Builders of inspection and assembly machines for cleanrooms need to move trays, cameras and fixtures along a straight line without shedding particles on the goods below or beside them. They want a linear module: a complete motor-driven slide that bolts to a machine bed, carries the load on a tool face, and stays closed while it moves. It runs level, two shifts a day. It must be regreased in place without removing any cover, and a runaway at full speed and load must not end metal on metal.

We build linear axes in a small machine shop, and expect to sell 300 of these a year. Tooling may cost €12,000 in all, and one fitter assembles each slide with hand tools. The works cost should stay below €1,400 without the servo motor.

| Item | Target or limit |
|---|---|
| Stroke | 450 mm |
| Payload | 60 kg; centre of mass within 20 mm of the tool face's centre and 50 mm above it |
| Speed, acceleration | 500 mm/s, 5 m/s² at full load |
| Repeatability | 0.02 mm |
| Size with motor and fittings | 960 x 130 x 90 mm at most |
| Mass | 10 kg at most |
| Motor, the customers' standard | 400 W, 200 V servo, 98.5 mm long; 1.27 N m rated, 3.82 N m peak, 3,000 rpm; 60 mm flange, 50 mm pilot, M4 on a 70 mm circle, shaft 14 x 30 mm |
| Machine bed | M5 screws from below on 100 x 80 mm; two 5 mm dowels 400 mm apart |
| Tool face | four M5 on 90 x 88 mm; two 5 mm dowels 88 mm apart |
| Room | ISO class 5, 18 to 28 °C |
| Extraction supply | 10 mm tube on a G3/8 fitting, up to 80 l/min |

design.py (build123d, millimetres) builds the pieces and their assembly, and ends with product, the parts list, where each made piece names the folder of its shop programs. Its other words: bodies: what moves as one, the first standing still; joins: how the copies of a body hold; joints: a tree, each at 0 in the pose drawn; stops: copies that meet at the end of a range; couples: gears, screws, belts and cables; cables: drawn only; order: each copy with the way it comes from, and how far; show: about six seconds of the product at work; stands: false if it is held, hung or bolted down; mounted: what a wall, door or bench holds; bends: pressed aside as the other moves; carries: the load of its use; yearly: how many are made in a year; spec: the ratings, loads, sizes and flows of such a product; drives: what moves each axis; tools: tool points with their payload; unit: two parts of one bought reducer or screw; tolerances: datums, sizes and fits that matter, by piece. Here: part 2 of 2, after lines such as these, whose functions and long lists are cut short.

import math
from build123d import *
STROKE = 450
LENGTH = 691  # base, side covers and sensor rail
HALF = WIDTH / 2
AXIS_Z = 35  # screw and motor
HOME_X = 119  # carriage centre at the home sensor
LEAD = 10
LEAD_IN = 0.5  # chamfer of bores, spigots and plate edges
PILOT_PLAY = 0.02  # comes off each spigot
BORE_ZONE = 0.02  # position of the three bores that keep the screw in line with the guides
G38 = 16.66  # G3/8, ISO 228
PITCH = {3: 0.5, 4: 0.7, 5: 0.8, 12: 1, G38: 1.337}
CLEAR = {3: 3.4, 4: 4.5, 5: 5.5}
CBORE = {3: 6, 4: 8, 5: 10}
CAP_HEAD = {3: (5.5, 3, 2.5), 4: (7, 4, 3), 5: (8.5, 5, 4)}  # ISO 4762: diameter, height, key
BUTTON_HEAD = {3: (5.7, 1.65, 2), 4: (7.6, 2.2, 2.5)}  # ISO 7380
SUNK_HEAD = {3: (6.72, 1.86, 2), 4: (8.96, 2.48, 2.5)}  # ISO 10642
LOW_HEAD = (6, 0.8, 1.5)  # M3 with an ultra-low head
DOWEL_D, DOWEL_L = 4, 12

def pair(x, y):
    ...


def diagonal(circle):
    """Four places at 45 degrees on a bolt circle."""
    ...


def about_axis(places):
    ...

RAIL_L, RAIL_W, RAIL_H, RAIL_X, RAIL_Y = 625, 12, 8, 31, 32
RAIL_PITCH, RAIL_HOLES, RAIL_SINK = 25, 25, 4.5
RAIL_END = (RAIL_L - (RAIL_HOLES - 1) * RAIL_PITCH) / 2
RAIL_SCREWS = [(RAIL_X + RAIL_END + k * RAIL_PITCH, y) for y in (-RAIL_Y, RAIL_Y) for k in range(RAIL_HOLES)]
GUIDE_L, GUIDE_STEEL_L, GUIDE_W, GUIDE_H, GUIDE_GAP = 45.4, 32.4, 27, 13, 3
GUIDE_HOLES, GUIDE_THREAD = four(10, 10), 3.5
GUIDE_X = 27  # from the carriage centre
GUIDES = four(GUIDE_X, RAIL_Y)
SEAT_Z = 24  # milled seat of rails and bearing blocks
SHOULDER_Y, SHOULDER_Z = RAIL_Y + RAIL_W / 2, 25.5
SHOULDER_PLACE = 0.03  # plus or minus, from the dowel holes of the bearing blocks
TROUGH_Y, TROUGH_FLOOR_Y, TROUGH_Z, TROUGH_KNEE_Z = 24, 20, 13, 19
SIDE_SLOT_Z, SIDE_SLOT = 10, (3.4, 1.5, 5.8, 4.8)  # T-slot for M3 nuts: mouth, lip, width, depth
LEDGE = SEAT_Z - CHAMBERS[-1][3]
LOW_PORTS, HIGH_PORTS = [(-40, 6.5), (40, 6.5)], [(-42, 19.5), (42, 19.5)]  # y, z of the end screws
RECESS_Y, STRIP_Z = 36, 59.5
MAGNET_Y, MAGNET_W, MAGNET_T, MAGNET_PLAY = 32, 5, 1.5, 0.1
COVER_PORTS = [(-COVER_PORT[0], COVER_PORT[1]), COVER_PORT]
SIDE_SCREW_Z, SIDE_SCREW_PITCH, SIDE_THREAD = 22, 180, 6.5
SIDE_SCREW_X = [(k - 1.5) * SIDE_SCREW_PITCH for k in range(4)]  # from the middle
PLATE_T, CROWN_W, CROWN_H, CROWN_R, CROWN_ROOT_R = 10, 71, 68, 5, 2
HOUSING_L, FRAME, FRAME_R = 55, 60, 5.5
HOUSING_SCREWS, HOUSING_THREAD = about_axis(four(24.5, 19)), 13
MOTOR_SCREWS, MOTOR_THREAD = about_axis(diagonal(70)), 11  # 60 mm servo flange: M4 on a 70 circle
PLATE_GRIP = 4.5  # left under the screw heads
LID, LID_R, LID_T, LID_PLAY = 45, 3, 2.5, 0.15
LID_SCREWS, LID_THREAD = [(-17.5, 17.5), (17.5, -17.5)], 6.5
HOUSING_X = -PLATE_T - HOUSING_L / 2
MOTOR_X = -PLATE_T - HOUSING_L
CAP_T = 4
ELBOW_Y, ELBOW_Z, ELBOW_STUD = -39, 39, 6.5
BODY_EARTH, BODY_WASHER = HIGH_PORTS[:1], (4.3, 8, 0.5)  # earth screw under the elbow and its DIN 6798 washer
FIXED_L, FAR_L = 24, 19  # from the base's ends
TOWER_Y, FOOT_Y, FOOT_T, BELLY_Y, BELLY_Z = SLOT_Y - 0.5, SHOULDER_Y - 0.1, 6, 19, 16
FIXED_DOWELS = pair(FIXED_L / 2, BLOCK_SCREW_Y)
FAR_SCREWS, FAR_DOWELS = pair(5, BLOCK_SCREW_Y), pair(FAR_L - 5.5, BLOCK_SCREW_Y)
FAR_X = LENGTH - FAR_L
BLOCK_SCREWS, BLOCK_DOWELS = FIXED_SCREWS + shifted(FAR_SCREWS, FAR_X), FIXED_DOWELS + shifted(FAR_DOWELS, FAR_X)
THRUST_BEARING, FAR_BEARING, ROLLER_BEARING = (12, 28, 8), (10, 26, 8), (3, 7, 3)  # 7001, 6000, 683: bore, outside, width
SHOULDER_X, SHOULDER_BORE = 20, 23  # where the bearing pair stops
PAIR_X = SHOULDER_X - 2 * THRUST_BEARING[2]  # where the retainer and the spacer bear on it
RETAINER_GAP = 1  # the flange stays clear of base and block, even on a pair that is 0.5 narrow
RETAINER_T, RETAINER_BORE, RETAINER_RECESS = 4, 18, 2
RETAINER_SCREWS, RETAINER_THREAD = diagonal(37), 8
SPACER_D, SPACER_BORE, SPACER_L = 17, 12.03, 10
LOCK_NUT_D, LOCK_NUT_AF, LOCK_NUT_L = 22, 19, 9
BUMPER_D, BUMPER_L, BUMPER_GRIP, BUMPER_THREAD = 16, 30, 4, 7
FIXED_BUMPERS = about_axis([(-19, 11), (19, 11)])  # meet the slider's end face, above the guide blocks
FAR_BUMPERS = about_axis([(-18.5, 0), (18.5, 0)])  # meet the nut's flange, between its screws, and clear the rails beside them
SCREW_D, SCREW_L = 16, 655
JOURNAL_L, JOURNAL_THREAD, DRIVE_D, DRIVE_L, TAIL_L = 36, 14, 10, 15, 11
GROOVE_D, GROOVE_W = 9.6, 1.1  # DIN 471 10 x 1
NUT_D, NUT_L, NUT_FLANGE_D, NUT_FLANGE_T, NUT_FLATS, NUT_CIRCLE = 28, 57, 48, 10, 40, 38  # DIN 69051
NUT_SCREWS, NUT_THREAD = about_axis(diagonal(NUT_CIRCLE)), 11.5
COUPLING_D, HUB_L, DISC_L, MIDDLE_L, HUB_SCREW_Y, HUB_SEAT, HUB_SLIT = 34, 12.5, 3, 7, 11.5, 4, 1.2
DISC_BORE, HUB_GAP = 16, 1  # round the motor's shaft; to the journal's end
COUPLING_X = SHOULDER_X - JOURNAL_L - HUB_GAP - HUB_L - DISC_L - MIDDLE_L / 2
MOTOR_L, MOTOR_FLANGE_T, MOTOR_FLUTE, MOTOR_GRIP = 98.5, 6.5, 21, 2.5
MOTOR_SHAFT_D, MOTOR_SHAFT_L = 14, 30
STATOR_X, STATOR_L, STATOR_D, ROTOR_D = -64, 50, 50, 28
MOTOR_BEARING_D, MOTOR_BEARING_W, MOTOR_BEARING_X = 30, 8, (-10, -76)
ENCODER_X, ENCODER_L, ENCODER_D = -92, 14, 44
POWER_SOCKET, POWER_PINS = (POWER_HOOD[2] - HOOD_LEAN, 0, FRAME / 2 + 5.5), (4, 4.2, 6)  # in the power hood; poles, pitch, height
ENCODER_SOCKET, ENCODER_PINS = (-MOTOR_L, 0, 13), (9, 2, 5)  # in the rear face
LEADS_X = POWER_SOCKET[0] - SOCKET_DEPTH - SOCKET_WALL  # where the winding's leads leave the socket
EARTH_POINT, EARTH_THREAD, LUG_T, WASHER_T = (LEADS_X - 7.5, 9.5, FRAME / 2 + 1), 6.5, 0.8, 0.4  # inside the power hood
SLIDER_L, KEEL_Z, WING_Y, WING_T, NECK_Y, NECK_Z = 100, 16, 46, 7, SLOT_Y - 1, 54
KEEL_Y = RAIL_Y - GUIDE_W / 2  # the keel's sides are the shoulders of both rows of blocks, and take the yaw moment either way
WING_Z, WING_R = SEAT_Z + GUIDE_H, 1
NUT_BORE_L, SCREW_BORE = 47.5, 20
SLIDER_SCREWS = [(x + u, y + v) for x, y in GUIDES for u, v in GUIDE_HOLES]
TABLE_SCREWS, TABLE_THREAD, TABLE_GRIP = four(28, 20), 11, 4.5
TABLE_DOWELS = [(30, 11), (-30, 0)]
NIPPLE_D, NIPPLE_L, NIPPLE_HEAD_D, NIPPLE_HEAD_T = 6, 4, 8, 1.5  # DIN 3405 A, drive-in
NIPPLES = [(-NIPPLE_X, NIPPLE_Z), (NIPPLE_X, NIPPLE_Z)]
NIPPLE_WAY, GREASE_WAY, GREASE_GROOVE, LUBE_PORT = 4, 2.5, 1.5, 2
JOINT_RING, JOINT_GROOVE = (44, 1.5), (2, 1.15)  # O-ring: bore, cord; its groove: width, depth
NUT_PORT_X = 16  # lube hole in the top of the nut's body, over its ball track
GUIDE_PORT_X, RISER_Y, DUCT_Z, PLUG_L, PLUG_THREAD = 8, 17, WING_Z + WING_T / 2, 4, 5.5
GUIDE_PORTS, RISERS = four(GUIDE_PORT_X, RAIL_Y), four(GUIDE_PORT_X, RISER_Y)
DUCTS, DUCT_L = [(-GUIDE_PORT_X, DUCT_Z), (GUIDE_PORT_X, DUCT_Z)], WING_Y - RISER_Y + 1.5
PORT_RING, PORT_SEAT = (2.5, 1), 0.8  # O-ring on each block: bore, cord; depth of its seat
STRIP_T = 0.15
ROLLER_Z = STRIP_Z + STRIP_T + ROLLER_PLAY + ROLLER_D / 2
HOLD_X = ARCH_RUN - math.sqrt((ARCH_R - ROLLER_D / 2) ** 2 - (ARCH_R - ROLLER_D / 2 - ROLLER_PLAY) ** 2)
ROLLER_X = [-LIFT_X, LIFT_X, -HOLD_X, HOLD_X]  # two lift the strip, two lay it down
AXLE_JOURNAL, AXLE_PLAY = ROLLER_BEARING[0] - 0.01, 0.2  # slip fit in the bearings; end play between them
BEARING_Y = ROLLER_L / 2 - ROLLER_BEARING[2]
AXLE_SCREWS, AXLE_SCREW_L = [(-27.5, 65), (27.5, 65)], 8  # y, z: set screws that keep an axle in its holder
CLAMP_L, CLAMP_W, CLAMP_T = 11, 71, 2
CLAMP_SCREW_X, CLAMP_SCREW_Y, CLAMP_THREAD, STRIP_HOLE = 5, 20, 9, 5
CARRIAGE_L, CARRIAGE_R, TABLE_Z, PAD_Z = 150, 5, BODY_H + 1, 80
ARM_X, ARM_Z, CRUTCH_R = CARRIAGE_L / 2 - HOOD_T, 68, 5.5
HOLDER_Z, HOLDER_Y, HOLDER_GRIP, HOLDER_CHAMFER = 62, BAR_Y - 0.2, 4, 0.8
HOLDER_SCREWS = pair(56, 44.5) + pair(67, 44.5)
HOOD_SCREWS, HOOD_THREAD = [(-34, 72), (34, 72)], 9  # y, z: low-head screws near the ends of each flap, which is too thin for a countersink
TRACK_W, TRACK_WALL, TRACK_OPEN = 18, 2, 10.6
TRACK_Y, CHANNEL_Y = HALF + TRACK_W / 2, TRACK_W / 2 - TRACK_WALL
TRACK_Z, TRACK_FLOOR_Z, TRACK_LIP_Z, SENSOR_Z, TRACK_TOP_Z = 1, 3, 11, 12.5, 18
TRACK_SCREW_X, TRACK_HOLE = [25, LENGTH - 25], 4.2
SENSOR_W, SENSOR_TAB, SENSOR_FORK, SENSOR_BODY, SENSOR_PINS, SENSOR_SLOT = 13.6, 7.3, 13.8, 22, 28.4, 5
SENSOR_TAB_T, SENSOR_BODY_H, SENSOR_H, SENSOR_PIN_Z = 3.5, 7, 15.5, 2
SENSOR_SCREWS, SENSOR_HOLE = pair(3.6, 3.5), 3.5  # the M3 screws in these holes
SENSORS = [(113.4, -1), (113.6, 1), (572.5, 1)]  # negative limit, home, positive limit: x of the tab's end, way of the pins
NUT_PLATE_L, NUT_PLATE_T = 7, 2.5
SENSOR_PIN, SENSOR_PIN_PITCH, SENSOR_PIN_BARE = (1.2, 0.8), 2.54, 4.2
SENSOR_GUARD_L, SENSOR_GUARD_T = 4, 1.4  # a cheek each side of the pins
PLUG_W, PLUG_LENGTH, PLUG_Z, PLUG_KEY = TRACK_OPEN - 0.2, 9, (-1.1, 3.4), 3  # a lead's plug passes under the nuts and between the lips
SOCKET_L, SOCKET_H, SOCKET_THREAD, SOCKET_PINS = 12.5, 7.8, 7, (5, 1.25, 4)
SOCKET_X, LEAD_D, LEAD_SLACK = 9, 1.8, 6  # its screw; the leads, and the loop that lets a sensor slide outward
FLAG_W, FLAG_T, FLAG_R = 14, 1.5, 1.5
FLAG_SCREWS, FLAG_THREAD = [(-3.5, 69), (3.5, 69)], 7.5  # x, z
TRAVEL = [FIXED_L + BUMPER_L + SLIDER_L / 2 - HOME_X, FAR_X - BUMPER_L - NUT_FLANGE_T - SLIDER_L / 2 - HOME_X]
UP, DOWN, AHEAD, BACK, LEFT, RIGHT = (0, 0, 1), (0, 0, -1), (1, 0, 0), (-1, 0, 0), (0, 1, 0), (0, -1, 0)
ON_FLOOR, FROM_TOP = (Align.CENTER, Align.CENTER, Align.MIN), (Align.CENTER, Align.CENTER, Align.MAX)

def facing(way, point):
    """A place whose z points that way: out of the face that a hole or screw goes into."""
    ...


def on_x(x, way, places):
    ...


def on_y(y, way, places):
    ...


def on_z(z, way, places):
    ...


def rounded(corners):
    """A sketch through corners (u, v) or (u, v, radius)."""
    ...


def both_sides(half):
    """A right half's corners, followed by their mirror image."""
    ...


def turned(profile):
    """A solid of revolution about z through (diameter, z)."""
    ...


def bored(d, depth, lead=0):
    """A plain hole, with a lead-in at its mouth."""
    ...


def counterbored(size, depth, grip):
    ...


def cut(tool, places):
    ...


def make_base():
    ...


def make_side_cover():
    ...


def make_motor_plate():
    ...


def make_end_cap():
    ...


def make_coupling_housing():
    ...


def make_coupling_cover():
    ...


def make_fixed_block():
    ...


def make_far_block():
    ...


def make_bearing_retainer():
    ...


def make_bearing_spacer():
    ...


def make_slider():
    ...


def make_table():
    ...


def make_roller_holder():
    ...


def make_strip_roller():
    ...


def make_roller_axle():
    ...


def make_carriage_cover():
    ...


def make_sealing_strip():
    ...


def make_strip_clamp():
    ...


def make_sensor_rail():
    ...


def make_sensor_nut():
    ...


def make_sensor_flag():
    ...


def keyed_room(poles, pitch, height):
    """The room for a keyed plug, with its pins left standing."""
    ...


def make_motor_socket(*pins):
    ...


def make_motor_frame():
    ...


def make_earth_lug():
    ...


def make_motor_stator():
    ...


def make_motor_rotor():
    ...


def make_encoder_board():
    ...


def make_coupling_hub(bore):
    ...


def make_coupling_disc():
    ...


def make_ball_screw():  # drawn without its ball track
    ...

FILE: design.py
def make_ball_nut():
    with BuildPart() as nut:
        with BuildSketch():
            Circle(NUT_FLANGE_D / 2)
            Rectangle(NUT_FLANGE_D, NUT_FLATS, mode=Mode.INTERSECT)
            with Locations(*diagonal(NUT_CIRCLE), (-NUT_CIRCLE / 2, 0), (NUT_CIRCLE / 2, 0)):
                Circle(CLEAR[5] / 2, mode=Mode.SUBTRACT)
        extrude(amount=NUT_FLANGE_T)
        Cylinder((NUT_D - PILOT_PLAY) / 2, NUT_L - NUT_FLANGE_T, align=FROM_TOP)
        chamfer(nut.faces().sort_by(Axis.Z)[0].edges(), 0.8)
        Hole(SCREW_D / 2)
        cut(bored(SCREW_D + 6, 1), [facing(UP, (0, 0, NUT_FLANGE_T)), facing(DOWN, (0, 0, NUT_FLANGE_T - NUT_L))])  # seats of the wipers
        cut(bored(LUBE_PORT, NUT_D / 2), [facing(LEFT, (0, NUT_D / 2, NUT_PORT_X - SLIDER_L / 2))])  # sealed by the body's close fit
    return nut.part


def rail_section(play):
    wide, waist = RAIL_W / 2 + play, RAIL_W / 2 - 1 + play
    return rounded(both_sides([(wide, -play), (wide, 3.6), (waist, 4.6), (waist, 5.4), (wide, 6.4), (wide, RAIL_H - 0.4 + play), (wide - 0.4, RAIL_H + play)]))


def make_guide_rail():
    with BuildPart() as rail:
        with BuildSketch(Plane.YZ):
            add(rail_section(0))
        extrude(amount=RAIL_L)
        with Locations(*[(RAIL_END + k * RAIL_PITCH, 0, RAIL_H) for k in range(RAIL_HOLES)]):
            CounterBoreHole(3.5 / 2, CBORE[3] / 2, RAIL_SINK)
    return rail.part


def make_guide_block():
    with BuildPart() as block:
        with Locations((0, 0, GUIDE_GAP)):
            Box(GUIDE_STEEL_L, GUIDE_W, GUIDE_H - GUIDE_GAP, align=ON_FLOOR)
            Box(GUIDE_L, GUIDE_W - 0.8, GUIDE_H - GUIDE_GAP - 0.5, align=ON_FLOOR)  # ball returns and end seals
        with BuildSketch(Plane.YZ):
            add(rail_section(0.05))
        extrude(amount=GUIDE_L, both=True, mode=Mode.SUBTRACT)
        cut(bored(3, GUIDE_THREAD), on_z(GUIDE_H, UP, GUIDE_HOLES))
        for d, deep in ((PORT_RING[0] + 2 * PORT_RING[1], PORT_SEAT), (LUBE_PORT, GUIDE_H - RAIL_H)):  # top port of the end cap's lube channel
            cut(bored(d, deep), on_z(GUIDE_H, UP, [(GUIDE_X - GUIDE_PORT_X, 0)]))
    return block.part


def make_ring(bore, outside, width):
    with BuildPart() as ring:
        Cylinder(outside / 2, width, align=ON_FLOOR)
        Hole(bore / 2)
    return ring.part


def make_inner_ring(bore, outside, width):
    return make_ring(bore, bore + 0.32 * (outside - bore), width)


def make_outer_ring(bore, outside, width):
    # With the balls and the shields, as one solid
    with BuildPart() as ring:
        Cylinder(outside / 2, width, align=ON_FLOOR)
        chamfer(ring.edges().filter_by(GeomType.CIRCLE), 0.3 if bore > 5 else 0.15)
        Hole((bore + 0.32 * (outside - bore)) / 2 + 0.05)
        cut(bored(outside - 0.25 * (outside - bore), 0.2), [facing(UP, (0, 0, width)), facing(DOWN, (0, 0, 0))])
    return ring.part


def make_lock_nut():
    with BuildPart() as nut:
        Cylinder(LOCK_NUT_D / 2, LOCK_NUT_L, align=ON_FLOOR)
        chamfer(nut.edges().filter_by(GeomType.CIRCLE), LEAD_IN)
        Box(LOCK_NUT_AF, LOCK_NUT_D, LOCK_NUT_L, align=ON_FLOOR, mode=Mode.INTERSECT)
        Hole(THRUST_BEARING[0] / 2)
        cut(bored(4, LOCK_NUT_D / 2), [facing(LEFT, (0, LOCK_NUT_D / 2, LOCK_NUT_L / 2))])
    return nut.part


def make_circlip():
    inner, lug = GROOVE_D / 2, 3.3
    with BuildPart() as clip:
        with BuildSketch():
            with Locations((0, 0.36)):
                Circle(inner + 1.44)
            with Locations((0, -0.6 * inner)):
                Rectangle(8.4, inner + lug, align=(Align.CENTER, Align.MAX))
            Circle(inner + lug, mode=Mode.INTERSECT)
            Circle(inner, mode=Mode.SUBTRACT)
            Rectangle(2.4, inner + 2 * lug, align=(Align.CENTER, Align.MAX), mode=Mode.SUBTRACT)
            with Locations((-2.7, -6), (2.7, -6)):
                Circle(0.75, mode=Mode.SUBTRACT)
        extrude(amount=1)
    return clip.part


def make_bumper():
    with BuildPart() as bumper:
        Cylinder(BUMPER_D / 2, BUMPER_L, align=ON_FLOOR)
        fillet(bumper.faces().sort_by(Axis.Z)[-1].edges(), 1)
        cut(counterbored(3, BUMPER_L, BUMPER_GRIP), [facing(UP, (0, 0, BUMPER_L))])
    return bumper.part


def make_grease_nipple():
    return turned([(2.5, -NIPPLE_L), (NIPPLE_D - 1, -NIPPLE_L), (NIPPLE_D, 0.5 - NIPPLE_L), (NIPPLE_D, 0), (NIPPLE_HEAD_D, 0), (NIPPLE_HEAD_D, NIPPLE_HEAD_T),
                   (6.5, NIPPLE_HEAD_T), (2, 0.3), (0, 0.3), (0, -1), (2.5, -1)])


def make_o_ring(bore, cord):
    with BuildPart() as ring:
        Torus((bore + cord) / 2, cord / 2)
    return ring.part


def make_magnet_strip():
    with BuildPart() as magnet:
        Box(LENGTH - 1, MAGNET_W, MAGNET_T, align=FROM_TOP)
    return magnet.part


# ---------------------------------------------------------------- bought: sensors and suction elbow


def sensor_pins():
    with BuildPart() as pins:
        with Locations((SENSOR_BODY, 0, SENSOR_PIN_Z)):
            with GridLocations(1, SENSOR_PIN_PITCH, 1, 4):
                Box(SENSOR_PINS - SENSOR_BODY, *SENSOR_PIN, align=(Align.MIN, Align.CENTER, Align.CENTER))
    return pins.part


def make_photo_sensor():
    start = (Align.MIN, Align.CENTER, Align.MIN)
    with BuildPart() as sensor:
        Box(SENSOR_TAB, SENSOR_W, SENSOR_TAB_T, align=start)
        with Locations((SENSOR_TAB, 0, 0)):
            Box(SENSOR_BODY - SENSOR_TAB, SENSOR_W, SENSOR_BODY_H, align=start)
            Box(SENSOR_FORK - SENSOR_TAB, SENSOR_W, SENSOR_H, align=start)
        with Locations((SENSOR_TAB, 0, SENSOR_BODY_H)):
            Box(SENSOR_FORK - SENSOR_TAB, SENSOR_SLOT, SENSOR_H, align=start, mode=Mode.SUBTRACT)
        add(sensor_pins())
        with Locations(*[(x, y, 0) for x, y in pair(SENSOR_BODY, (SENSOR_W - SENSOR_GUARD_T) / 2)]):
            Box(SENSOR_GUARD_L, SENSOR_GUARD_T, SENSOR_TAB_T, align=start)
        cut(bored(SENSOR_HOLE, SENSOR_TAB_T), on_z(SENSOR_TAB_T, UP, SENSOR_SCREWS))
    return sensor.part


def make_sensor_plug():
    start, (low, high) = (Align.MIN, Align.CENTER, Align.MIN), PLUG_Z
    with BuildPart() as plug:
        with Locations((SENSOR_BODY, 0, low)):
            Box(PLUG_LENGTH, PLUG_W, high - low, align=start)
            Box(PLUG_KEY, PLUG_W, -low - 0.1, align=(Align.MAX, Align.CENTER, Align.MIN))  # key: it only goes under the sensor's body
        add(sensor_pins(), mode=Mode.SUBTRACT)
        with Locations((SENSOR_BODY, 0, SENSOR_PIN_Z)):  # windows over the contacts
            with GridLocations(1, SENSOR_PIN_PITCH, 1, 4):
                Box(SENSOR_PIN_BARE, SENSOR_PIN[0], high, align=start, mode=Mode.SUBTRACT)
    return plug.part


def make_sensor_socket():
    with BuildPart() as socket:
        Box(SOCKET_L, PLUG_W, SOCKET_H, align=(Align.MIN, Align.CENTER, Align.MIN))  # the ledges keep it from turning
        chamfer(socket.edges().filter_by(Axis.X), LEAD_IN)
        cut(keyed_room(*SOCKET_PINS), [facing(BACK, (0, 0, SOCKET_H / 2))])
        cut(bored(3, SOCKET_THREAD), on_z(0, DOWN, [(SOCKET_X, 0)]))
    return socket.part


ELBOW_HEX, ELBOW_BORE, ELBOW_TUBE = 22, 7, 10
ELBOW_KNEE, ELBOW_ARM_D, ELBOW_SOCKET_D, ELBOW_SOCKET, ELBOW_REACH = 24, 14, 19, (14, 28), 32.4  # z from the seat, y from the thread's axis


def make_elbow_stud():
    with BuildPart() as stud:
        with BuildSketch(Plane.XY.offset(1)):
            RegularPolygon(ELBOW_HEX / 2, 6, major_radius=False, rotation=30)
        extrude(amount=6)
        add(turned([(0, 1), (ELBOW_HEX, 1), (ELBOW_HEX + 3.6, 2), (ELBOW_HEX + 3.6, 6), (ELBOW_HEX, 7), (0, 7)]), mode=Mode.INTERSECT)
        add(turned([(0, -ELBOW_STUD), (G38 - 1.6, -ELBOW_STUD), (G38, 0.8 - ELBOW_STUD), (G38, 0), (20, 0), (20, 8.5), (12, 8.5), (12, 14), (0, 14)]))
        Hole(ELBOW_BORE / 2)
    return stud.part


def make_elbow_body():
    near, far = ELBOW_SOCKET
    arm = facing(LEFT, (0, 0, ELBOW_KNEE))
    with BuildPart() as body:
        with BuildSketch(Plane.XZ):
            with BuildLine():
                Polyline((0, ELBOW_KNEE + 2.6), (0, 8.5), (10.5, 8.5), (10.5, 10), (11, 10.3), (11, ELBOW_KNEE))
                TangentArc((0, ELBOW_KNEE + 2.6), (11, ELBOW_KNEE), tangent=(1, 0))
            make_face()
        revolve(axis=Axis.Z)
        with Locations(arm):
            add(turned([(0, -6.5), (5, -6.5), (ELBOW_ARM_D, -1.5), (ELBOW_ARM_D, near), (ELBOW_SOCKET_D - 2, near), (ELBOW_SOCKET_D, near + 1), (ELBOW_SOCKET_D, far), (0, far)]))
        cut(bored(ELBOW_BORE, ELBOW_KNEE - 6.5), [facing(DOWN, (0, 0, 8.5))])
        cut(bored(12, 5.5), [facing(DOWN, (0, 0, 8.5))])  # swivels on the stud
        cut(bored(12.5, 7), [facing(LEFT, (0, far, ELBOW_KNEE))])  # takes the release collar
        cut(bored(13.3, 3), [facing(LEFT, (0, far - 4, ELBOW_KNEE))])  # and its bead
        cut(bored(ELBOW_BORE - 0.5, far), [facing(LEFT, (0, far, ELBOW_KNEE))])
        cut(bored(ELBOW_TUBE + 0.2, far - near + 3), [facing(LEFT, (0, far, ELBOW_KNEE))])
    return body.part


def make_elbow_collar():
    length = ELBOW_REACH - ELBOW_SOCKET[1]
    return turned([(ELBOW_TUBE + 0.2, -5.5), (12.3, -5.5), (13.2, -4), (12.5, -4), (12.5, length - 1.8), (17, length - 1.8), (17, length - 0.6), (16, length),
                   (ELBOW_TUBE + 0.2, length)])


# ---------------------------------------------------------------- bought: fasteners


def socket_screw(size, length, head, key, depth):
    """head: its outline (diameter, z) from the shank to the top."""
    top = head[-1][1]
    with BuildPart() as screw:
        add(turned([(0, -length), (0.76 * size, -length), (size, 0.12 * size - length), *head, (0, top)]))
        with BuildSketch(Plane.XY.offset(top)):
            RegularPolygon(key / 2, 6, major_radius=False)
        extrude(amount=-depth, mode=Mode.SUBTRACT)
    return screw.part


def make_cap_screw(size, length):
    d, high, key = CAP_HEAD[size]
    return socket_screw(size, length, [(size, 0), (d, 0), (d, 0.9 * high), (0.9 * d, high)], key, 0.55 * high)


def make_button_screw(size, length):
    d, high, key = BUTTON_HEAD[size]
    return socket_screw(size, length, [(size, 0), (d, 0), (d, 0.15 * high), (0.85 * d, 0.6 * high), (0.55 * d, high)], key, 0.6 * high)


def make_low_screw(length):
    d, high, key = LOW_HEAD
    return socket_screw(3, length, [(3, 0), (d, 0), (d, 0.6 * high), (0.9 * d, high)], key, 2)


def make_sunk_screw(size, length):
    d, high, key = SUNK_HEAD[size]
    return socket_screw(size, length, [(size, -high), (d, 0)], key, 0.7 * high)


def make_set_screw(size, length):
    return socket_screw(size, length, [(size, 0)], size / 2, 0.4 * length)


def make_hex_nut():  # ISO 4032 M3
    with BuildPart() as nut:
        with BuildSketch():
            RegularPolygon(5.5 / 2, 6, major_radius=False)
            Circle(3 / 2, mode=Mode.SUBTRACT)
        extrude(amount=2.4)
    return nut.part


def make_pin(d, length):
    with BuildPart() as pin:
        Cylinder(d / 2, length, align=ON_FLOOR)
        chamfer(pin.edges().filter_by(GeomType.CIRCLE), d / 10)
    return pin.part


if __name__ == "__main__":
    m3x8, m3x10, m4x12, m4x14, m4x16 = (make_cap_screw(*s) for s in ((3, 8), (3, 10), (4, 12), (4, 14), (4, 16)))
    m5x14, m5x16, m5x20 = (make_cap_screw(5, length) for length in (14, 16, 20))
    sunk_m3x8, sunk_m3x6, sunk_m4x12 = make_sunk_screw(3, 8), make_sunk_screw(3, 6), make_sunk_screw(4, 12)
    button_m3x8, button_m4x10, low_m3x8 = make_button_screw(3, 8), make_button_screw(4, 10), make_low_screw(8)
    dowel, hex_nut, grease_plug, axle_screw = make_pin(DOWEL_D, DOWEL_L), make_hex_nut(), make_set_screw(4, PLUG_L), make_set_screw(3, AXLE_SCREW_L)
    axle, disc, nipple, port_ring, sensor_plug = make_roller_axle(), make_coupling_disc(), make_grease_nipple(), make_o_ring(*PORT_RING), make_sensor_plug()
    side_cover, magnet, rail, guide, bumper = make_side_cover(), make_magnet_strip(), make_guide_rail(), make_guide_block(), make_bumper()
    holder, roller, clamp, sensor, sensor_nut = make_roller_holder(), make_strip_roller(), make_strip_clamp(), make_photo_sensor(), make_sensor_nut()
    thrust_inner, thrust_outer = make_inner_ring(*THRUST_BEARING), make_outer_ring(*THRUST_BEARING)
    roller_inner, roller_outer = make_inner_ring(*ROLLER_BEARING), make_outer_ring(*ROLLER_BEARING)
    motor_bearing = make_ring(MOTOR_SHAFT_D + 0.04, MOTOR_BEARING_D, MOTOR_BEARING_W)

    def on_axis(x, way=AHEAD):
        return facing(way, (x, 0, AXIS_Z))

    carriage, motor, far, turn = Pos(HOME_X, 0, 0), Pos(MOTOR_X, 0, AXIS_Z), Pos(FAR_X, 0, 0), Rot(0, 0, 180)
    sides = [Pos(LENGTH / 2, 0, 0) * turn, Pos(LENGTH / 2, 0, 0)]
    ends = [carriage * turn, carriage]
    clamps = [Pos(0, 0, STRIP_Z + STRIP_T), Pos(LENGTH, 0, STRIP_Z + STRIP_T) * turn]
    lid = Pos(HOUSING_X, 0, AXIS_Z + FRAME / 2 - LID_T)
    hubs = [Pos(COUPLING_X + way * (MIDDLE_L / 2 + DISC_L + HUB_L / 2), 0, AXIS_Z) for way in (-1, 1)]
    discs = [Pos(COUPLING_X, 0, AXIS_Z) * p * Pos((MIDDLE_L + DISC_L) / 2, 0, 0) for p in (turn, Location())]
    thrust = [on_axis(SHOULDER_X - k * THRUST_BEARING[2]) for k in (1, 2)]
    bumpers = on_x(FIXED_L, AHEAD, FIXED_BUMPERS) + on_x(FAR_X, BACK, FAR_BUMPERS)
    rollers = [carriage * facing(LEFT, (x, 0, ROLLER_Z)) for x in ROLLER_X]
    journals = [carriage * facing(way, (x, way[1] * BEARING_Y, ROLLER_Z)) for x in ROLLER_X for way in (RIGHT, LEFT)]
    sensors = [Pos(x, TRACK_Y, SENSOR_Z) * Rot(0, 0, 0 if way > 0 else 180) for x, way in SENSORS]
    elbow = facing(AHEAD, (LENGTH + CAP_T, ELBOW_Y, ELBOW_Z)) * Rot(0, 0, -90)
    track_screws = [(x, SIDE_SLOT_Z) for x in TRACK_SCREW_X]
    lock_x = PAIR_X - SPACER_L - LOCK_NUT_L

    assembly = Compound(children=[
        Location() * make_base(),  # Base-1
        *[Pos(RAIL_X, y, SEAT_Z) * rail for y in (-RAIL_Y, RAIL_Y)],  # Guide rail
        *[p * m3x10 for p in on_z(SEAT_Z + RAIL_H - RAIL_SINK, UP, RAIL_SCREWS)],  # Rail screw
        *[carriage * Pos(x, y, SEAT_Z) * Rot(0, 0, 180 if x > 0 else 0) * guide for x, y in GUIDES],  # Guide block
        *[carriage * p * port_ring for p in on_z(WING_Z - PORT_SEAT / 2, UP, GUIDE_PORTS)],  # Guide port ring
        *[p * dowel for p in on_z(SEAT_Z - DOWEL_L / 2, UP, BLOCK_DOWELS)],  # Block dowel
        Location() * make_fixed_block(),  # Fixed block-1
        far * make_far_block(),  # Far block-1
        *[p * m5x14 for p in on_z(SEAT_Z + FOOT_T, UP, BLOCK_SCREWS)],  # Block screw
        *[p * bumper for p in bumpers],  # Bumper
        *[p * Pos(0, 0, BUMPER_GRIP) * m3x10 for p in bumpers],  # Bumper screw
        *[p * thrust_inner for p in thrust],  # Thrust bearing inner
        *[p * thrust_outer for p in thrust],  # Thrust bearing outer
        on_axis(-RETAINER_GAP) * make_bearing_retainer(),  # Bearing retainer-1
        *[p * m4x12 for p in on_x(-RETAINER_GAP - RETAINER_T, BACK, about_axis(RETAINER_SCREWS))],  # Retainer screw
        on_axis(PAIR_X - SPACER_L) * make_bearing_spacer(),  # Bearing spacer-1
        on_axis(lock_x) * make_lock_nut(),  # Lock nut-1
        Pos(lock_x + LOCK_NUT_L / 2, 0, AXIS_Z + THRUST_BEARING[0] / 2 + 5) * make_set_screw(4, 5),  # Lock nut screw-1
        on_axis(SHOULDER_X) * make_ball_screw(),  # Ball screw-1
        carriage * on_axis(SLIDER_L / 2) * make_ball_nut(),  # Ball nut-1
        *[carriage * p * m5x20 for p in on_x(SLIDER_L / 2 + NUT_FLANGE_T, AHEAD, NUT_SCREWS)],  # Nut screw
        on_axis(SHOULDER_X + SCREW_L) * make_inner_ring(*FAR_BEARING),  # Far bearing inner-1
        on_axis(SHOULDER_X + SCREW_L) * make_outer_ring(*FAR_BEARING),  # Far bearing outer-1
        on_axis(SHOULDER_X + SCREW_L + FAR_BEARING[2]) * make_circlip(),  # Circlip-1
        carriage * make_slider(),  # Slider-1
        *[carriage * p * m3x10 for p in on_z(WING_Z + WING_T, UP, SLIDER_SCREWS)],  # Slider screw
        *[carriage * p * grease_plug for p in on_y(-WING_Y, RIGHT, DUCTS) + on_y(WING_Y, LEFT, DUCTS)],  # Grease plug
        carriage * Pos(0, 0, NECK_Z - JOINT_GROOVE[1] / 2) * make_o_ring(*JOINT_RING),  # Table ring-1
        *[p * side_cover for p in sides],  # Side cover
        *[p * Pos(0, MAGNET_Y, STRIP_Z) * magnet for p in sides],  # Magnet strip
        *[side * p * sunk_m3x8 for side in sides for p in on_y(HALF, LEFT, [(x, SIDE_SCREW_Z) for x in SIDE_SCREW_X])],  # Side screw
        Location() * make_motor_plate(),  # Motor plate-1
        *[p * m5x16 for p in on_x(-PLATE_GRIP, BACK, LOW_PORTS + HIGH_PORTS)],  # Plate screw
        *[p * m4x16 for p in on_x(-PLATE_GRIP, BACK, COVER_PORTS)],  # Plate top screw
        Pos(HOUSING_X, 0, 0) * make_coupling_housing(),  # Coupling housing-1
        *[p * m5x16 for p in on_x(PLATE_GRIP - PLATE_T, AHEAD, HOUSING_SCREWS)],  # Housing screw
        lid * make_coupling_cover(),  # Coupling cover-1
        *[lid * p * sunk_m3x8 for p in on_z(LID_T, UP, LID_SCREWS)],  # Coupling cover screw
        hubs[0] * make_coupling_hub(MOTOR_SHAFT_D),  # Coupling motor hub-1
        *[p * disc for p in discs],  # Coupling disc
        on_axis(COUPLING_X - MIDDLE_L / 2) * make_ring(DISC_BORE, COUPLING_D, MIDDLE_L),  # Coupling middle ring-1
        hubs[1] * make_coupling_hub(DRIVE_D),  # Coupling screw hub-1
        *[p * Pos(0, HUB_SCREW_Y, HUB_SEAT) * m4x14 for p in hubs],  # Coupling clamp screw
        motor * make_motor_frame(),  # Motor frame-1
        motor * make_motor_stator(),  # Motor stator-1
        motor * make_motor_rotor(),  # Motor rotor-1
        *[on_axis(MOTOR_X + x) * motor_bearing for x in MOTOR_BEARING_X],  # Motor bearing
        motor * make_encoder_board(),  # Encoder board-1
        motor * facing(AHEAD, POWER_SOCKET) * make_motor_socket(*POWER_PINS),  # Power socket-1
        motor * facing(BACK, ENCODER_SOCKET) * make_motor_socket(*ENCODER_PINS),  # Encoder socket-1
        motor * Pos(*EARTH_POINT) * Rot(0, 0, -45) * make_earth_lug(),  # Earth lug-1
        motor * Pos(*EARTH_POINT) * Pos(0, 0, LUG_T) * make_ring(3.2, 6, WASHER_T),  # Toothed washer-1
        motor * Pos(*EARTH_POINT) * Pos(0, 0, LUG_T + WASHER_T) * make_cap_screw(3, 6),  # Earth screw-1
        *[p * m4x12 for p in on_x(MOTOR_X - MOTOR_GRIP, BACK, MOTOR_SCREWS)],  # Motor screw
        Pos(LENGTH, 0, 0) * make_end_cap(),  # End cap-1
        *[p * sunk_m4x12 for p in on_x(LENGTH + CAP_T, AHEAD, LOW_PORTS + COVER_PORTS)],  # End cap screw
        facing(AHEAD, (LENGTH + CAP_T, *BODY_EARTH[0])) * make_ring(*BODY_WASHER),  # Body earth washer-1
        facing(AHEAD, (LENGTH + CAP_T + BODY_WASHER[2], *BODY_EARTH[0])) * make_button_screw(4, 12),  # Body earth screw-1
        elbow * Rot(0, 0, 90) * make_elbow_stud(),  # Elbow stud-1
        elbow * make_elbow_body(),  # Elbow body-1
        elbow * facing(LEFT, (0, ELBOW_SOCKET[1], ELBOW_KNEE)) * make_elbow_collar(),  # Elbow collar-1
        *[carriage * p * dowel for p in on_z(NECK_Z - DOWEL_L / 2, UP, TABLE_DOWELS)],  # Table dowel
        carriage * make_table(),  # Table-1
        *[carriage * p * nipple for p in on_y(NIPPLE_HEAD_T - HALF, RIGHT, NIPPLES)],  # Grease nipple
        *[carriage * p * m5x14 for p in on_z(NECK_Z + TABLE_GRIP, UP, TABLE_SCREWS)],  # Table screw
        *[p * holder for p in ends],  # Roller holder
        *[end * p * m3x10 for end in ends for p in on_z(ARM_Z + HOLDER_GRIP, UP, HOLDER_SCREWS)],  # Holder screw
        *[p * roller for p in rollers],  # Strip roller
        *[p * axle for p in rollers],  # Roller axle
        *[p * roller_inner for p in journals],  # Roller bearing inner
        *[p * roller_outer for p in journals],  # Roller bearing outer
        *[end * p * axle_screw for end in ends for p in on_x(HOLD_X + AXLE_JOURNAL / 2 + AXLE_SCREW_L, AHEAD, AXLE_SCREWS)],  # Axle screw
        Pos(0, 0, STRIP_Z) * make_sealing_strip(),  # Sealing strip-1
        *[p * clamp for p in clamps],  # Strip clamp
        *[end * p * button_m4x10 for end in clamps for p in on_z(CLAMP_T, UP, pair(CLAMP_SCREW_X, CLAMP_SCREW_Y))],  # Strip screw
        carriage * make_carriage_cover(),  # Carriage cover-1
        *[end * p * low_m3x8 for end in ends for p in on_x(CARRIAGE_L / 2, AHEAD, HOOD_SCREWS)],  # Carriage cover screw
        carriage * make_sensor_flag(),  # Sensor flag-1
        *[carriage * p * button_m3x8 for p in on_y(HALF + FLAG_T, LEFT, FLAG_SCREWS)],  # Flag screw
        Pos(0, TRACK_Y, 0) * make_sensor_rail(),  # Sensor rail-1
        *[p * hex_nut for p in on_y(HALF - SIDE_SLOT[1], RIGHT, track_screws)],  # Sensor rail nut
        *[p * sunk_m3x6 for p in on_y(HALF + TRACK_WALL, LEFT, track_screws)],  # Sensor rail screw
        *[p * sensor for p in sensors],  # Photo sensor
        *[p * Pos(SENSOR_SCREWS[0][0], 0, TRACK_LIP_Z - NUT_PLATE_T - SENSOR_Z) * sensor_nut for p in sensors],  # Sensor nut
        *[place * p * m3x8 for place in sensors for p in on_z(SENSOR_TAB_T, UP, SENSOR_SCREWS)],  # Sensor screw
        *[p * sensor_plug for p in sensors],  # Sensor plug
        Pos(0, TRACK_Y, TRACK_FLOOR_Z) * make_sensor_socket(),  # Sensor socket-1
        facing(DOWN, (SOCKET_X, TRACK_Y, TRACK_Z)) * sunk_m3x8,  # Socket screw-1
    ])


def copies(name, last, first=1):
    return [f"{name}-{k}" for k in range(first, last + 1)]

def made(folder, material, finish, **more):
    return {"folder": folder, "material": material, "finish": finish, **more}


def unit(name, material, finish, grams, **more):
    return {"bought": name, "material": material, "finish": finish, "grams": grams, **more}


def thread(male, d, start, end, pitch=None):
    return {"male": male, "d": d, "pitch": pitch or PITCH[d], "from": list(start), "to": list(end)}


def toleranced(datums, at, **band):
    """One feature that is held closer, and the faces or holes that it is cut and measured from."""
    return {"general": "ISO 2768-mK", "datums": [list(p) for p in datums], "features": [{"at": list(at), **band}]}


def support_datums(dowels):
    """A bearing block's foot and its two dowel holes."""
    return [(dowels[0][0], -TROUGH_Y - 1, SEAT_Z), *[(x, y, SEAT_Z + FOOT_T / 2) for x, y in dowels]]


def put(names, way=None, travel=None):
    step = {"put": [names] if isinstance(names, str) else names}
    return {**step, "from": list(way), "travel": travel} if way else step


def roller_group(k):
    """Each bearing is pressed home by its outer ring; the inner ring only slips over the axle."""
    first, second = ([f"Roller bearing inner-{n}", f"Roller bearing outer-{n}"] for n in (2 * k - 1, 2 * k))
    return {"group": f"roller {k}", "steps": [put(f"Strip roller-{k}"), put(first, RIGHT, 10), put(f"Roller axle-{k}", LEFT, 60), put(second, LEFT, 20)]}


def sensor_lead(k, side, z):
    """From a sensor's plug, under the ledge on that side of the rail, to the socket."""
    x, way = SENSORS[k]
    plug, top = x + way * (SENSOR_BODY + PLUG_LENGTH), SENSOR_Z + SENSOR_PIN_Z
    inside, under = side * (TRACK_OPEN / 2 - LEAD_D + 0.5), side * (CHANNEL_Y - LEAD_D / 2 - 0.1)
    points = [(plug, 0, top, (way, 0, 0))]
    if way > 0:
        loop, radius = plug + LEAD_SLACK, math.hypot(inside, top - z) / 2
        points += [(loop, 0, top, AHEAD), (loop + radius, inside / 2, (top + z) / 2, (0, inside, z - top)), (loop, inside, z, BACK), (loop - 12, under, z, BACK)]
    else:
        points += [(plug - 18, inside, z, BACK), (plug - 30, under, z, BACK)]
    points += [(SOCKET_L + 12, under, z, BACK), (SOCKET_L, inside, z, BACK)]
    return {"d": LEAD_D, "finish": "grey plastic", "through": [["frame", [u, TRACK_Y + v, w], list(heading)] for u, v, w, heading in points]}


def motor_lead(colour, y, end, way):
    """From the power socket to a place in the motor."""
    return {"d": 1.6, "finish": f"{colour} plastic", "through": [["frame", [MOTOR_X + LEADS_X, y, AXIS_Z + POWER_SOCKET[2]], BACK],
                                                                 ["frame", [MOTOR_X + end[0], end[1], AXIS_Z + end[2]], way]]}


PROFILE, PLATE, STAINLESS = "aluminium 6063-T6", "aluminium 6061-T6", "stainless steel 304"
ANODISED, BRUSHED, GREY_PAINT, GREY_PLASTIC = (f"#bebeb4 {kind}" for kind in ("anodised aluminium", "brushed stainless steel", "paint", "plastic"))
SERVO = "AC servo motor 400 W 200 V 2.8 A, 60 flange, 1.27 N m at 3000 rpm, with 2500-line encoder"
COUPLING = "double-disc coupling 34 x 38, clamping hubs 14 and 10, 5 N m"
BALL_SCREW = "ball screw and nut 16 x 10, thread 655 long, 10.8 kN, lube hole in the nut's body"
GUIDE = "profile rail and carriage miniature 12, long, 625 long, 3.72 kN, grade H, with top lube port"
THRUST = "angular contact ball bearing 7001, 12 x 28 x 8, matched pair"
ELBOW = "push-in elbow G3/8, 10 mm tube, hexagon 22, for vacuum"
HUB_THREAD = [thread(False, 4, (0, HUB_SCREW_Y, -HUB_SLIT / 2), (0, HUB_SCREW_Y, -12))]
MOTOR_PARTS = ["Motor frame-1", "Motor stator-1", "Motor rotor-1", "Encoder board-1", "Power socket-1", "Encoder socket-1",
               "Earth lug-1", "Toothed washer-1", "Earth screw-1", *copies("Motor bearing", 2)]
COUPLING_PARTS = ["Coupling motor hub-1", *copies("Coupling disc", 2), "Coupling middle ring-1", "Coupling screw hub-1"]
ROLLERS = ["rear lift roller", "front lift roller", "rear hold roller", "front hold roller"]
HARNESS = "sensor harness, 50 V 1 A: keyed 5-pole socket with M3 insert, three moulded leads with keyed 4-pole plugs"

product = {
    "name": "Cleanroom ball-screw slide, 450 mm stroke, 400 W",
    "yearly": 300,
    "pieces": {
        "Base": made("base", PROFILE, ANODISED),
        "Side cover": made("side_cover", PROFILE, ANODISED),
        "Motor plate": made("motor_plate", PLATE, ANODISED),
        "End cap": made("end_cap", PLATE, ANODISED),
        "Coupling housing": made("coupling_housing", PLATE, ANODISED),
        "Coupling cover": made("coupling_cover", "aluminium 5052-H32", ANODISED),
        "Fixed block": made("fixed_block", PLATE, ANODISED),
        "Far block": made("far_block", PLATE, ANODISED),
        "Bearing retainer": made("bearing_retainer", "steel C45", "blackened steel"),
        "Bearing spacer": made("bearing_spacer", "steel C45", "blackened steel"),
        "Slider": made("slider", PLATE, ANODISED),
        "Table": made("table", PLATE, ANODISED),
        "Roller holder": made("roller_holder", "acetal (POM)", GREY_PLASTIC),
        "Strip roller": made("strip_roller", "acetal (POM)", "white plastic"),
        "Roller axle": made("roller_axle", "stainless steel 303", "stainless steel"),
        "Carriage cover": made("carriage_cover", "aluminium 5052-H32", ANODISED),
        "Sealing strip": made("sealing_strip", "stainless spring steel 301", BRUSHED, flexible=True),
        "Strip clamp": made("strip_clamp", STAINLESS, BRUSHED),
        "Sensor rail": made("sensor_rail", PROFILE, ANODISED),
        "Sensor nut": made("sensor_nut", STAINLESS, "stainless steel"),
        "Sensor flag": made("sensor_flag", "structural steel S355", "#bebeb4 nickel"),
        "Motor frame": unit(SERVO, "aluminium", GREY_PAINT, 420, threads=[thread(False, 3, EARTH_POINT, (*EARTH_POINT[:2], EARTH_POINT[2] - EARTH_THREAD))]),
        "Motor stator": unit(SERVO, "steel", "copper", 410),
        "Motor rotor": unit(SERVO, "steel", "bright steel", 300),
        "Motor bearing": unit(SERVO, "bearing steel", "bright steel", 30),
        "Encoder board": unit(SERVO, "FR4", "green plastic", 10),
        "Power socket": unit(SERVO, "PA6", "black plastic", 2),
        "Encoder socket": unit(SERVO, "PA6", "black plastic", 2),
        "Earth lug": unit(SERVO, "copper", "tin", 0.3),
        "Toothed washer": unit(SERVO, "spring steel", "zinc steel", 0.05),
        "Earth screw": unit(SERVO, "steel", "zinc steel", 0.8, threads=[thread(True, 3, (0, 0, 0), (0, 0, -6))]),
        "Coupling motor hub": unit(COUPLING, "aluminium", "aluminium", 23, threads=HUB_THREAD),
        "Coupling disc": unit(COUPLING, "stainless steel", "stainless steel", 6),
        "Coupling middle ring": unit(COUPLING, "aluminium", "aluminium", 13),
        "Coupling screw hub": unit(COUPLING, "aluminium", "aluminium", 26, threads=HUB_THREAD),
        "Ball screw": unit(BALL_SCREW, "bearing steel", "bright steel", 994, threads=[
            thread(True, SCREW_D, (0, 0, 0), (0, 0, SCREW_L), LEAD), thread(True, 12, (0, 0, -JOURNAL_L), (0, 0, JOURNAL_THREAD - JOURNAL_L))]),
        "Ball nut": unit(BALL_SCREW, "bearing steel", "grey steel", 241, threads=[thread(False, SCREW_D, (0, 0, NUT_FLANGE_T), (0, 0, NUT_FLANGE_T - NUT_L), LEAD)]),
        "Guide rail": unit(GUIDE, "bearing steel", "ground steel", 406),
        "Guide block": unit(GUIDE, "bearing steel", "ground steel", 54, threads=[thread(False, 3, (x, y, GUIDE_H), (x, y, GUIDE_H - GUIDE_THREAD)) for x, y in GUIDE_HOLES]),
        "Thrust bearing inner": unit(THRUST, "bearing steel", "bright steel", 7),
        "Thrust bearing outer": unit(THRUST, "bearing steel", "bright steel", 15),
        "Far bearing inner": {"bought": "BEARING 6000"},
        "Far bearing outer": {"bought": "BEARING 6000"},
        "Roller bearing inner": {"bought": "BEARING 683"},
        "Roller bearing outer": {"bought": "BEARING 683"},
        "Lock nut": unit("bearing lock nut M12x1 with set screw hole", "steel", "blackened steel", 19, threads=[
            thread(False, 12, (0, 0, 0), (0, 0, LOCK_NUT_L)), thread(False, 4, (0, LOCK_NUT_D / 2, LOCK_NUT_L / 2), (0, 6, LOCK_NUT_L / 2))]),
        "Circlip": unit("shaft circlip DIN 471 10 x 1, groove 9.6 x 1.1", "spring steel", "blackened spring steel", 0.4, flexible=True),
        "Bumper": unit("urethane bumper 16 x 30, counterbored for M3, 95 Shore A", "rubber", "#c8902e rubber", 6.1),
        "Grease nipple": unit("funnel grease nipple DIN 3405 A, drive-in, ribbed shank 6", "zinc steel", "zinc steel", 1.1),
        "Table ring": {"bought": "ORING 44x1.5", "material": "rubber NBR"},
        "Guide port ring": {"bought": "ORING 2.5x1", "material": "rubber NBR"},
        "Magnet strip": unit("flexible ferrite magnet strip 5 x 1.5, cut from the roll", "rubber-bonded ferrite", "black rubber", 19),
        "Photo sensor": unit("slotted photo sensor, 5 mm slot, 24 V 35 mA, open collector, 4 pins", "PBT", GREY_PLASTIC, 3),
        "Sensor socket": unit(HARNESS, "PA6", GREY_PLASTIC, 1.5, threads=[thread(False, 3, (SOCKET_X, 0, 0), (SOCKET_X, 0, SOCKET_THREAD))]),
        "Sensor plug": unit(HARNESS, "PA6", GREY_PLASTIC, 0.6),
        "Elbow stud": unit(ELBOW, "brass", "nickel", 32, threads=[thread(True, G38, (0, 0, 0), (0, 0, -ELBOW_STUD))]),
        "Elbow body": unit(ELBOW, "PBT", GREY_PLASTIC, 11),
        "Elbow collar": unit(ELBOW, "POM", GREY_PLASTIC, 0.6),
        "Body earth washer": unit("toothed lock washer DIN 6798 A 4.3", "stainless steel", "stainless steel", 0.1),  # drawn without its teeth
        "Carriage cover screw": unit("ultra-low head socket screw M3x8, head 6 x 0.8", "stainless steel", "stainless steel", 0.5, threads=[thread(True, 3, (0, 0, 0), (0, 0, -8))]),
        "Block dowel": unit("hardened dowel pin 4 m6 x 12, steel, ISO 8734", "hardened steel, 60 HRC", "ground steel", 1.18),
        "Table dowel": unit("hardened dowel pin 4 m6 x 12, steel, ISO 8734", "hardened steel, 60 HRC", "ground steel", 1.18),
        **{name: {"bought": size, "finish": "stainless steel"} for name, size in {
            "Rail screw": "ISO4762 M3x10", "Slider screw": "ISO4762 M3x10", "Holder screw": "ISO4762 M3x10", "Bumper screw": "ISO4762 M3x10",
            "Retainer screw": "ISO4762 M4x12", "Motor screw": "ISO4762 M4x12", "Coupling clamp screw": "ISO4762 M4x14", "Plate top screw": "ISO4762 M4x16",
            "Block screw": "ISO4762 M5x14", "Table screw": "ISO4762 M5x14", "Plate screw": "ISO4762 M5x16", "Housing screw": "ISO4762 M5x16",
            "Nut screw": "ISO4762 M5x20", "Sensor screw": "ISO4762 M3x8", "Lock nut screw": "ISO4026 M4x5",
            "Side screw": "ISO10642 M3x8", "Coupling cover screw": "ISO10642 M3x8",
            "Sensor rail screw": "ISO10642 M3x6", "End cap screw": "ISO10642 M4x12", "Strip screw": "ISO7380 M4x10", "Flag screw": "ISO7380 M3x8",
            "Body earth screw": "ISO7380 M4x12", "Socket screw": "ISO10642 M3x8", "Sensor rail nut": "ISO4032 M3", "Axle screw": "ISO4026 M3x8", "Grease plug": "ISO4026 M4x4"}.items()},
    },
    # The screw's line is set from the -y rail: its seat and shoulder in the base, and the seats and shoulder of its blocks on the slider
    "tolerances": {
        "Base": toleranced([(LENGTH / 2, -RAIL_Y, SEAT_Z), *[(x, y, SEAT_Z - LEDGE / 2) for x, y in BLOCK_DOWELS if y < 0]],
                           (LENGTH / 2, -SHOULDER_Y, (SEAT_Z + SHOULDER_Z) / 2), place=SHOULDER_PLACE),
        "Fixed block": toleranced(support_datums(FIXED_DOWELS), (FIXED_L / 2, 0, AXIS_Z), size="H7", position=BORE_ZONE),
        "Far block": toleranced(support_datums(FAR_DOWELS), (FAR_L / 2, 0, AXIS_Z), size="H7", position=BORE_ZONE),
        "Slider": toleranced([(GUIDE_X, -RAIL_Y, WING_Z), (GUIDE_X, -KEEL_Y, AXIS_Z), (SLIDER_L / 2, 0, NECK_Z - 1)],
                             ((SLIDER_L - NUT_BORE_L) / 2, 0, AXIS_Z), size="H7", position=BORE_ZONE),
    },
    "bodies": {
        "frame": ["Base-1"],
        "carriage": ["Slider-1", "Table-1", "Ball nut-1", "Table ring-1", "Carriage cover-1", "Sensor flag-1", *copies("Guide block", 4), *copies("Nut screw", 4),
                     *copies("Slider screw", 16), *copies("Table dowel", 2), *copies("Table screw", 4), *copies("Roller holder", 2), *copies("Holder screw", 8),
                     *copies("Grease nipple", 2), *copies("Grease plug", 4), *copies("Guide port ring", 4),
                     *copies("Roller axle", 4), *copies("Axle screw", 4), *copies("Roller bearing inner", 8), *copies("Carriage cover screw", 4), *copies("Flag screw", 2)],
        "screw": ["Ball screw-1", "Motor rotor-1", *COUPLING_PARTS, *copies("Coupling clamp screw", 2),
                  *copies("Thrust bearing inner", 2), "Bearing spacer-1", "Lock nut-1", "Lock nut screw-1", "Far bearing inner-1", "Circlip-1"],
        **{name: [f"Strip roller-{k}", *copies("Roller bearing outer", 2 * k, 2 * k - 1)] for k, name in enumerate(ROLLERS, 1)},
    },
    "joins": [
        *[[f"Block dowel-{k}", "Base-1", "press"] for k in range(1, 5)],
        *[[f"Table dowel-{k}", "Slider-1", "press"] for k in (1, 2)],
        *[[f"Magnet strip-{k}", f"Side cover-{k}", "glue"] for k in (1, 2)],
        ["Coupling motor hub-1", "Motor rotor-1", "clamp"],
        ["Coupling screw hub-1", "Ball screw-1", "clamp"],
        *[[f"Roller axle-{k}", "Table-1", "rests"] for k in (1, 2)],  # under the strip
        *[[f"Roller bearing outer-{k}", f"Strip roller-{(k + 1) // 2}", "press"] for k in range(1, 9)],
        *[[f"Grease nipple-{k}", "Table-1", "press"] for k in (1, 2)],
        *[[f"Sensor plug-{k}", f"Photo sensor-{k}", "press"] for k in (1, 2, 3)],  # its spring contacts grip the pins
    ],
    "joints": [
        {"name": "slide", "type": "slide", "on": "frame", "moves": "carriage", "at": [HOME_X, 0, AXIS_Z], "axis": AHEAD, "range": TRAVEL},
        {"name": "screw", "type": "hinge", "on": "frame", "moves": "screw", "at": [SHOULDER_X, 0, AXIS_Z], "axis": AHEAD},
        *[{"name": name, "type": "hinge", "on": "carriage", "moves": name, "at": [HOME_X + x, 0, ROLLER_Z], "axis": LEFT} for name, x in zip(ROLLERS, ROLLER_X)],
    ],
    "couples": [{"follows": "screw", "drive": "slide", "ratio": -360 / LEAD, "between": ["Ball screw-1", "Ball nut-1"], "unit": True},
                *[{"follows": name, "drive": "slide", "between": [f"Strip roller-{k}", "Sealing strip-1"], "friction": True} for k, name in enumerate(ROLLERS, 1)]],
    "stops": [{"joint": "slide", "at": TRAVEL[0], "between": ["Slider-1", "Bumper-1"]}, {"joint": "slide", "at": TRAVEL[1], "between": ["Ball nut-1", "Bumper-3"]}],
    "bends": [["Sealing strip-1", name] for name in copies("Strip roller", 4)],
    # 1.27 N m rated and 3.82 peak through a 10 mm lead at 87%; 3000 rpm
    "drives": [{"joint": "slide", "by": ["Motor stator-1", "Motor rotor-1"], "rated": 694, "peak": 2080, "speed": 500, "brake": False}],
    "tools": [{"on": "Table-1", "at": [HOME_X, 0, PAD_Z], "payload_kg": 60}],
    "stands": False,
    "mounted": ["Base-1"],  # dowelled and bolted to its machine from below
    "carries": [{"on": ["Table-1"], "newtons": 590}],
    # The servo drive stands in the machine's cabinet on 230 V; its cables plug into the three keyed sockets.
    # Motor: 3 x 200 V, 2.8 A rated, 8.5 A peak, from the drive's U V W and earth; 4-pole socket in the front hood, leads to the winding and the frame.
    # Encoder: 5 V, 0.2 A from the drive, with A, B and Z pairs to its encoder input; 9-pole socket in the rear face, lead to the board.
    # Sensors: 24 V, 3 x 35 mA from the cabinet's supply, to the drive's negative limit, home and positive limit inputs; 5-pole socket
    # at the rail's end, a 3-core lead with a plug to each; the plug straps the fourth pin to plus.
    # The limits conduct while their beam is clear, so a broken lead stops the slide.
    # The machine's earth also goes to the body's own screw, under the elbow.
    # The drive's electronic overload relay guards the winding, and the cabinet's breaker the drive.
    # The machine's stop button has the drive brake the slide, and then opens its safe-torque-off input. There is no holding brake and no fan.
    # Each cable is drawn as one strand, without the plugs and cables of the cabinet
    "cables": [
        sensor_lead(0, -1, TRACK_FLOOR_Z + 3.1),
        sensor_lead(1, -1, TRACK_FLOOR_Z + 1.1),
        sensor_lead(2, 1, TRACK_FLOOR_Z + 1.1),
        *[motor_lead(colour, y, (LEADS_X - 8, y, STATOR_D / 2), DOWN) for colour, y in (("red", -3), ("white", -1), ("black", 1))],  # U, V, W
        motor_lead("green", 3.5, (EARTH_POINT[0] + 3.8, EARTH_POINT[1] - 3.8, EARTH_POINT[2] + 1.2), (-1, 1, 0)),  # earth
        {"d": 4, "finish": "black plastic", "through": [  # encoder
            ["frame", [MOTOR_X + ENCODER_X, 0, AXIS_Z + ENCODER_SOCKET[2]], AHEAD], ["frame", [MOTOR_X + ENCODER_X + 6, 0, AXIS_Z + ENCODER_SOCKET[2]], AHEAD]]},
    ],
    # Screws that go into metal are set with medium threadlocker, except those of the sensors; the two earth screws have toothed washers instead.
    # The grease plugs are set with thread sealant, and the grease ways are filled before the strip goes on.
    "order": [
        put("Base-1"),
        put(copies("Block dowel", 2), UP, 20),
        put(copies("Guide rail", 2), UP, 30),
        put(copies("Rail screw", 2 * RAIL_HOLES), UP, 25),  # those of the +y rail only snug
        {"group": "fixed support", "steps": [
            put("Fixed block-1"), put(copies("Bumper", 2), AHEAD, 20), put(copies("Bumper screw", 2), AHEAD, 37),
            put(["Thrust bearing inner-1", "Thrust bearing outer-1"], BACK, 30), put(["Thrust bearing inner-2", "Thrust bearing outer-2"], BACK, 25),
            put("Bearing retainer-1", BACK, 15), put(copies("Retainer screw", 4), BACK, 20)]},
        put("@fixed support", UP, 50), put(copies("Block screw", 4), UP, 50),
        {"group": "drive", "steps": [
            put("Slider-1"), put(copies("Table dowel", 2), UP, 15), put(copies("Grease plug", 2), RIGHT, 10), put(copies("Grease plug", 4, 3), LEFT, 10),
            put(copies("Guide port ring", 4), DOWN, 30), put(copies("Guide block", 4), DOWN, 30),
            put(copies("Slider screw", 16), UP, 30),  # with the blocks held against the keel
            put(["Ball screw-1", "Ball nut-1"], AHEAD, 200), put(copies("Nut screw", 4), AHEAD, 30),  # only snug
            put(["Far bearing inner-1", "Far bearing outer-1"], AHEAD, 20), put("Circlip-1", AHEAD, 10)]},
        # It runs onto the rails from the far end, and its journal into the bearing pair; the +y rail is tightened behind the carriage as it goes
        put("@drive", AHEAD, 745),
        put("Bearing spacer-1", BACK, 45), put("Lock nut-1", BACK, 35), put("Lock nut screw-1", UP, 25),
        # At the motor end the nut centres itself on the screw, and its upper screws are tightened; the lower ones follow at the open far end
        {"group": "far support", "steps": [put("Far block-1"), put(copies("Bumper", 4, 3), BACK, 25), put(copies("Bumper screw", 4, 3), BACK, 37)]},
        put("@far support", AHEAD, 57), put(copies("Block dowel", 4, 3), UP, 50), put(copies("Block screw", 6, 5), UP, 50),  # with the carriage beside it
        put("Sensor rail nut-1", BACK, 35),
        put("Sensor rail nut-2", AHEAD, 35),
        *[{"group": f"side {k}", "steps": [put(f"Side cover-{k}"), put(f"Magnet strip-{k}", UP, 10)]} for k in (1, 2)],
        put("@side 1", RIGHT, 40), put(copies("Side screw", 4), RIGHT, 15),
        put("@side 2", LEFT, 40), put(copies("Side screw", 8, 5), LEFT, 15),
        {"group": "motor bracket", "steps": [put("Motor plate-1"), put("Coupling housing-1", BACK, 15), put(copies("Housing screw", 4), AHEAD, 25)]},
        put("@motor bracket", BACK, 45),
        put(copies("Plate screw", 4) + copies("Plate top screw", 2), BACK, 30),
        put("End cap-1", AHEAD, 15), put(copies("End cap screw", 4), AHEAD, 20),
        put("Body earth washer-1", AHEAD, 5), put("Body earth screw-1", AHEAD, 20),
        put(["Elbow stud-1", "Elbow body-1", "Elbow collar-1"], AHEAD, 15),
        put(COUPLING_PARTS, BACK, 60),
        put(MOTOR_PARTS, BACK, 45), put(copies("Motor screw", 4), BACK, 110),
        put(copies("Coupling clamp screw", 2), UP, 45),
        put("Coupling cover-1", UP, 15), put(copies("Coupling cover screw", 2), UP, 15),
        *[roller_group(k) for k in range(1, 5)],
        {"group": "table", "steps": [put("Table-1"), put(copies("Grease nipple", 2), RIGHT, 10)]},
        put("Table ring-1", UP, 15), put("@table", UP, 30), put(copies("Table screw", 4), UP, 40),
        put("@roller 1", UP, 25), put("@roller 2", UP, 25),
        put("Sealing strip-1", UP, 30),  # laid on flat, and pressed into its arch by the two holders
        *[{"group": f"holder {k}", "steps": [
            put(f"Roller holder-{k}"), put(f"@roller {k + 2}", DOWN, 20), put(copies("Axle screw", 2 * k, 2 * k - 1), way, 15)]} for k, way in ((1, BACK), (2, AHEAD))],
        put("@holder 1", UP, 30), put("@holder 2", UP, 30), put(copies("Holder screw", 8), UP, 25),
        put("Strip clamp-1", UP, 15), put(copies("Strip screw", 2), UP, 20),
        put("Strip clamp-2", UP, 15), put(copies("Strip screw", 4, 3), UP, 20),
        put("Carriage cover-1", UP, 30), put(copies("Carriage cover screw", 2), BACK, 12), put(copies("Carriage cover screw", 4, 3), AHEAD, 12),
        {"group": "sensor rail", "steps": [
            put("Sensor rail-1"), put("Sensor nut-2", BACK, 127), put("Sensor nut-1", BACK, 122), put("Sensor nut-3", AHEAD, 127),
            # The harness goes in from the motor end, plugs first, along the floor and under the nuts
            put("Sensor socket-1", BACK, 20), put("Socket screw-1", DOWN, 15)]},
        put("@sensor rail", LEFT, 20), put(copies("Sensor rail screw", 2), LEFT, 30),
        *[put(name, UP, 25) for name in copies("Photo sensor", 3)], put(copies("Sensor screw", 6), UP, 25),
        *[{"put": [f"Sensor plug-{k}"], "path": [[12 * way, 0, 0], [0, 0, 20]]} for k, (_, way) in enumerate(SENSORS, 1)],
        put("Sensor flag-1", UP, 65), put(copies("Flag screw", 2), LEFT, 15),
    ],
    "show": [{"move": {"slide": STROKE}, "seconds": 1.8}, {"move": {"slide": STROKE / 3}, "seconds": 1.3},
             {"move": {"slide": 2 * STROKE / 3}, "seconds": 1.1}, {"move": {"slide": 0}, "seconds": 1.6}],
    "spec": {
        "size": [892, 118, 80],
        "grams": 9200,
        "mates": [["End cap-1", "G3/8"], ["Coupling housing-1", "PCD 70"], ["Base-1", "M5"], ["Table-1", "M5"]],
        # The 0.01 bar is suction: room air leaks in round the carriage and the covers, and nothing is sealed
        "flows": [{"of": "air", "bar": 0.01, "in": [LENGTH / 2, 0, AXIS_Z + 15], "out": [LENGTH + CAP_T + ELBOW_KNEE, ELBOW_Y + ELBOW_SOCKET[1], ELBOW_Z], "bore": 6}],
    },
}
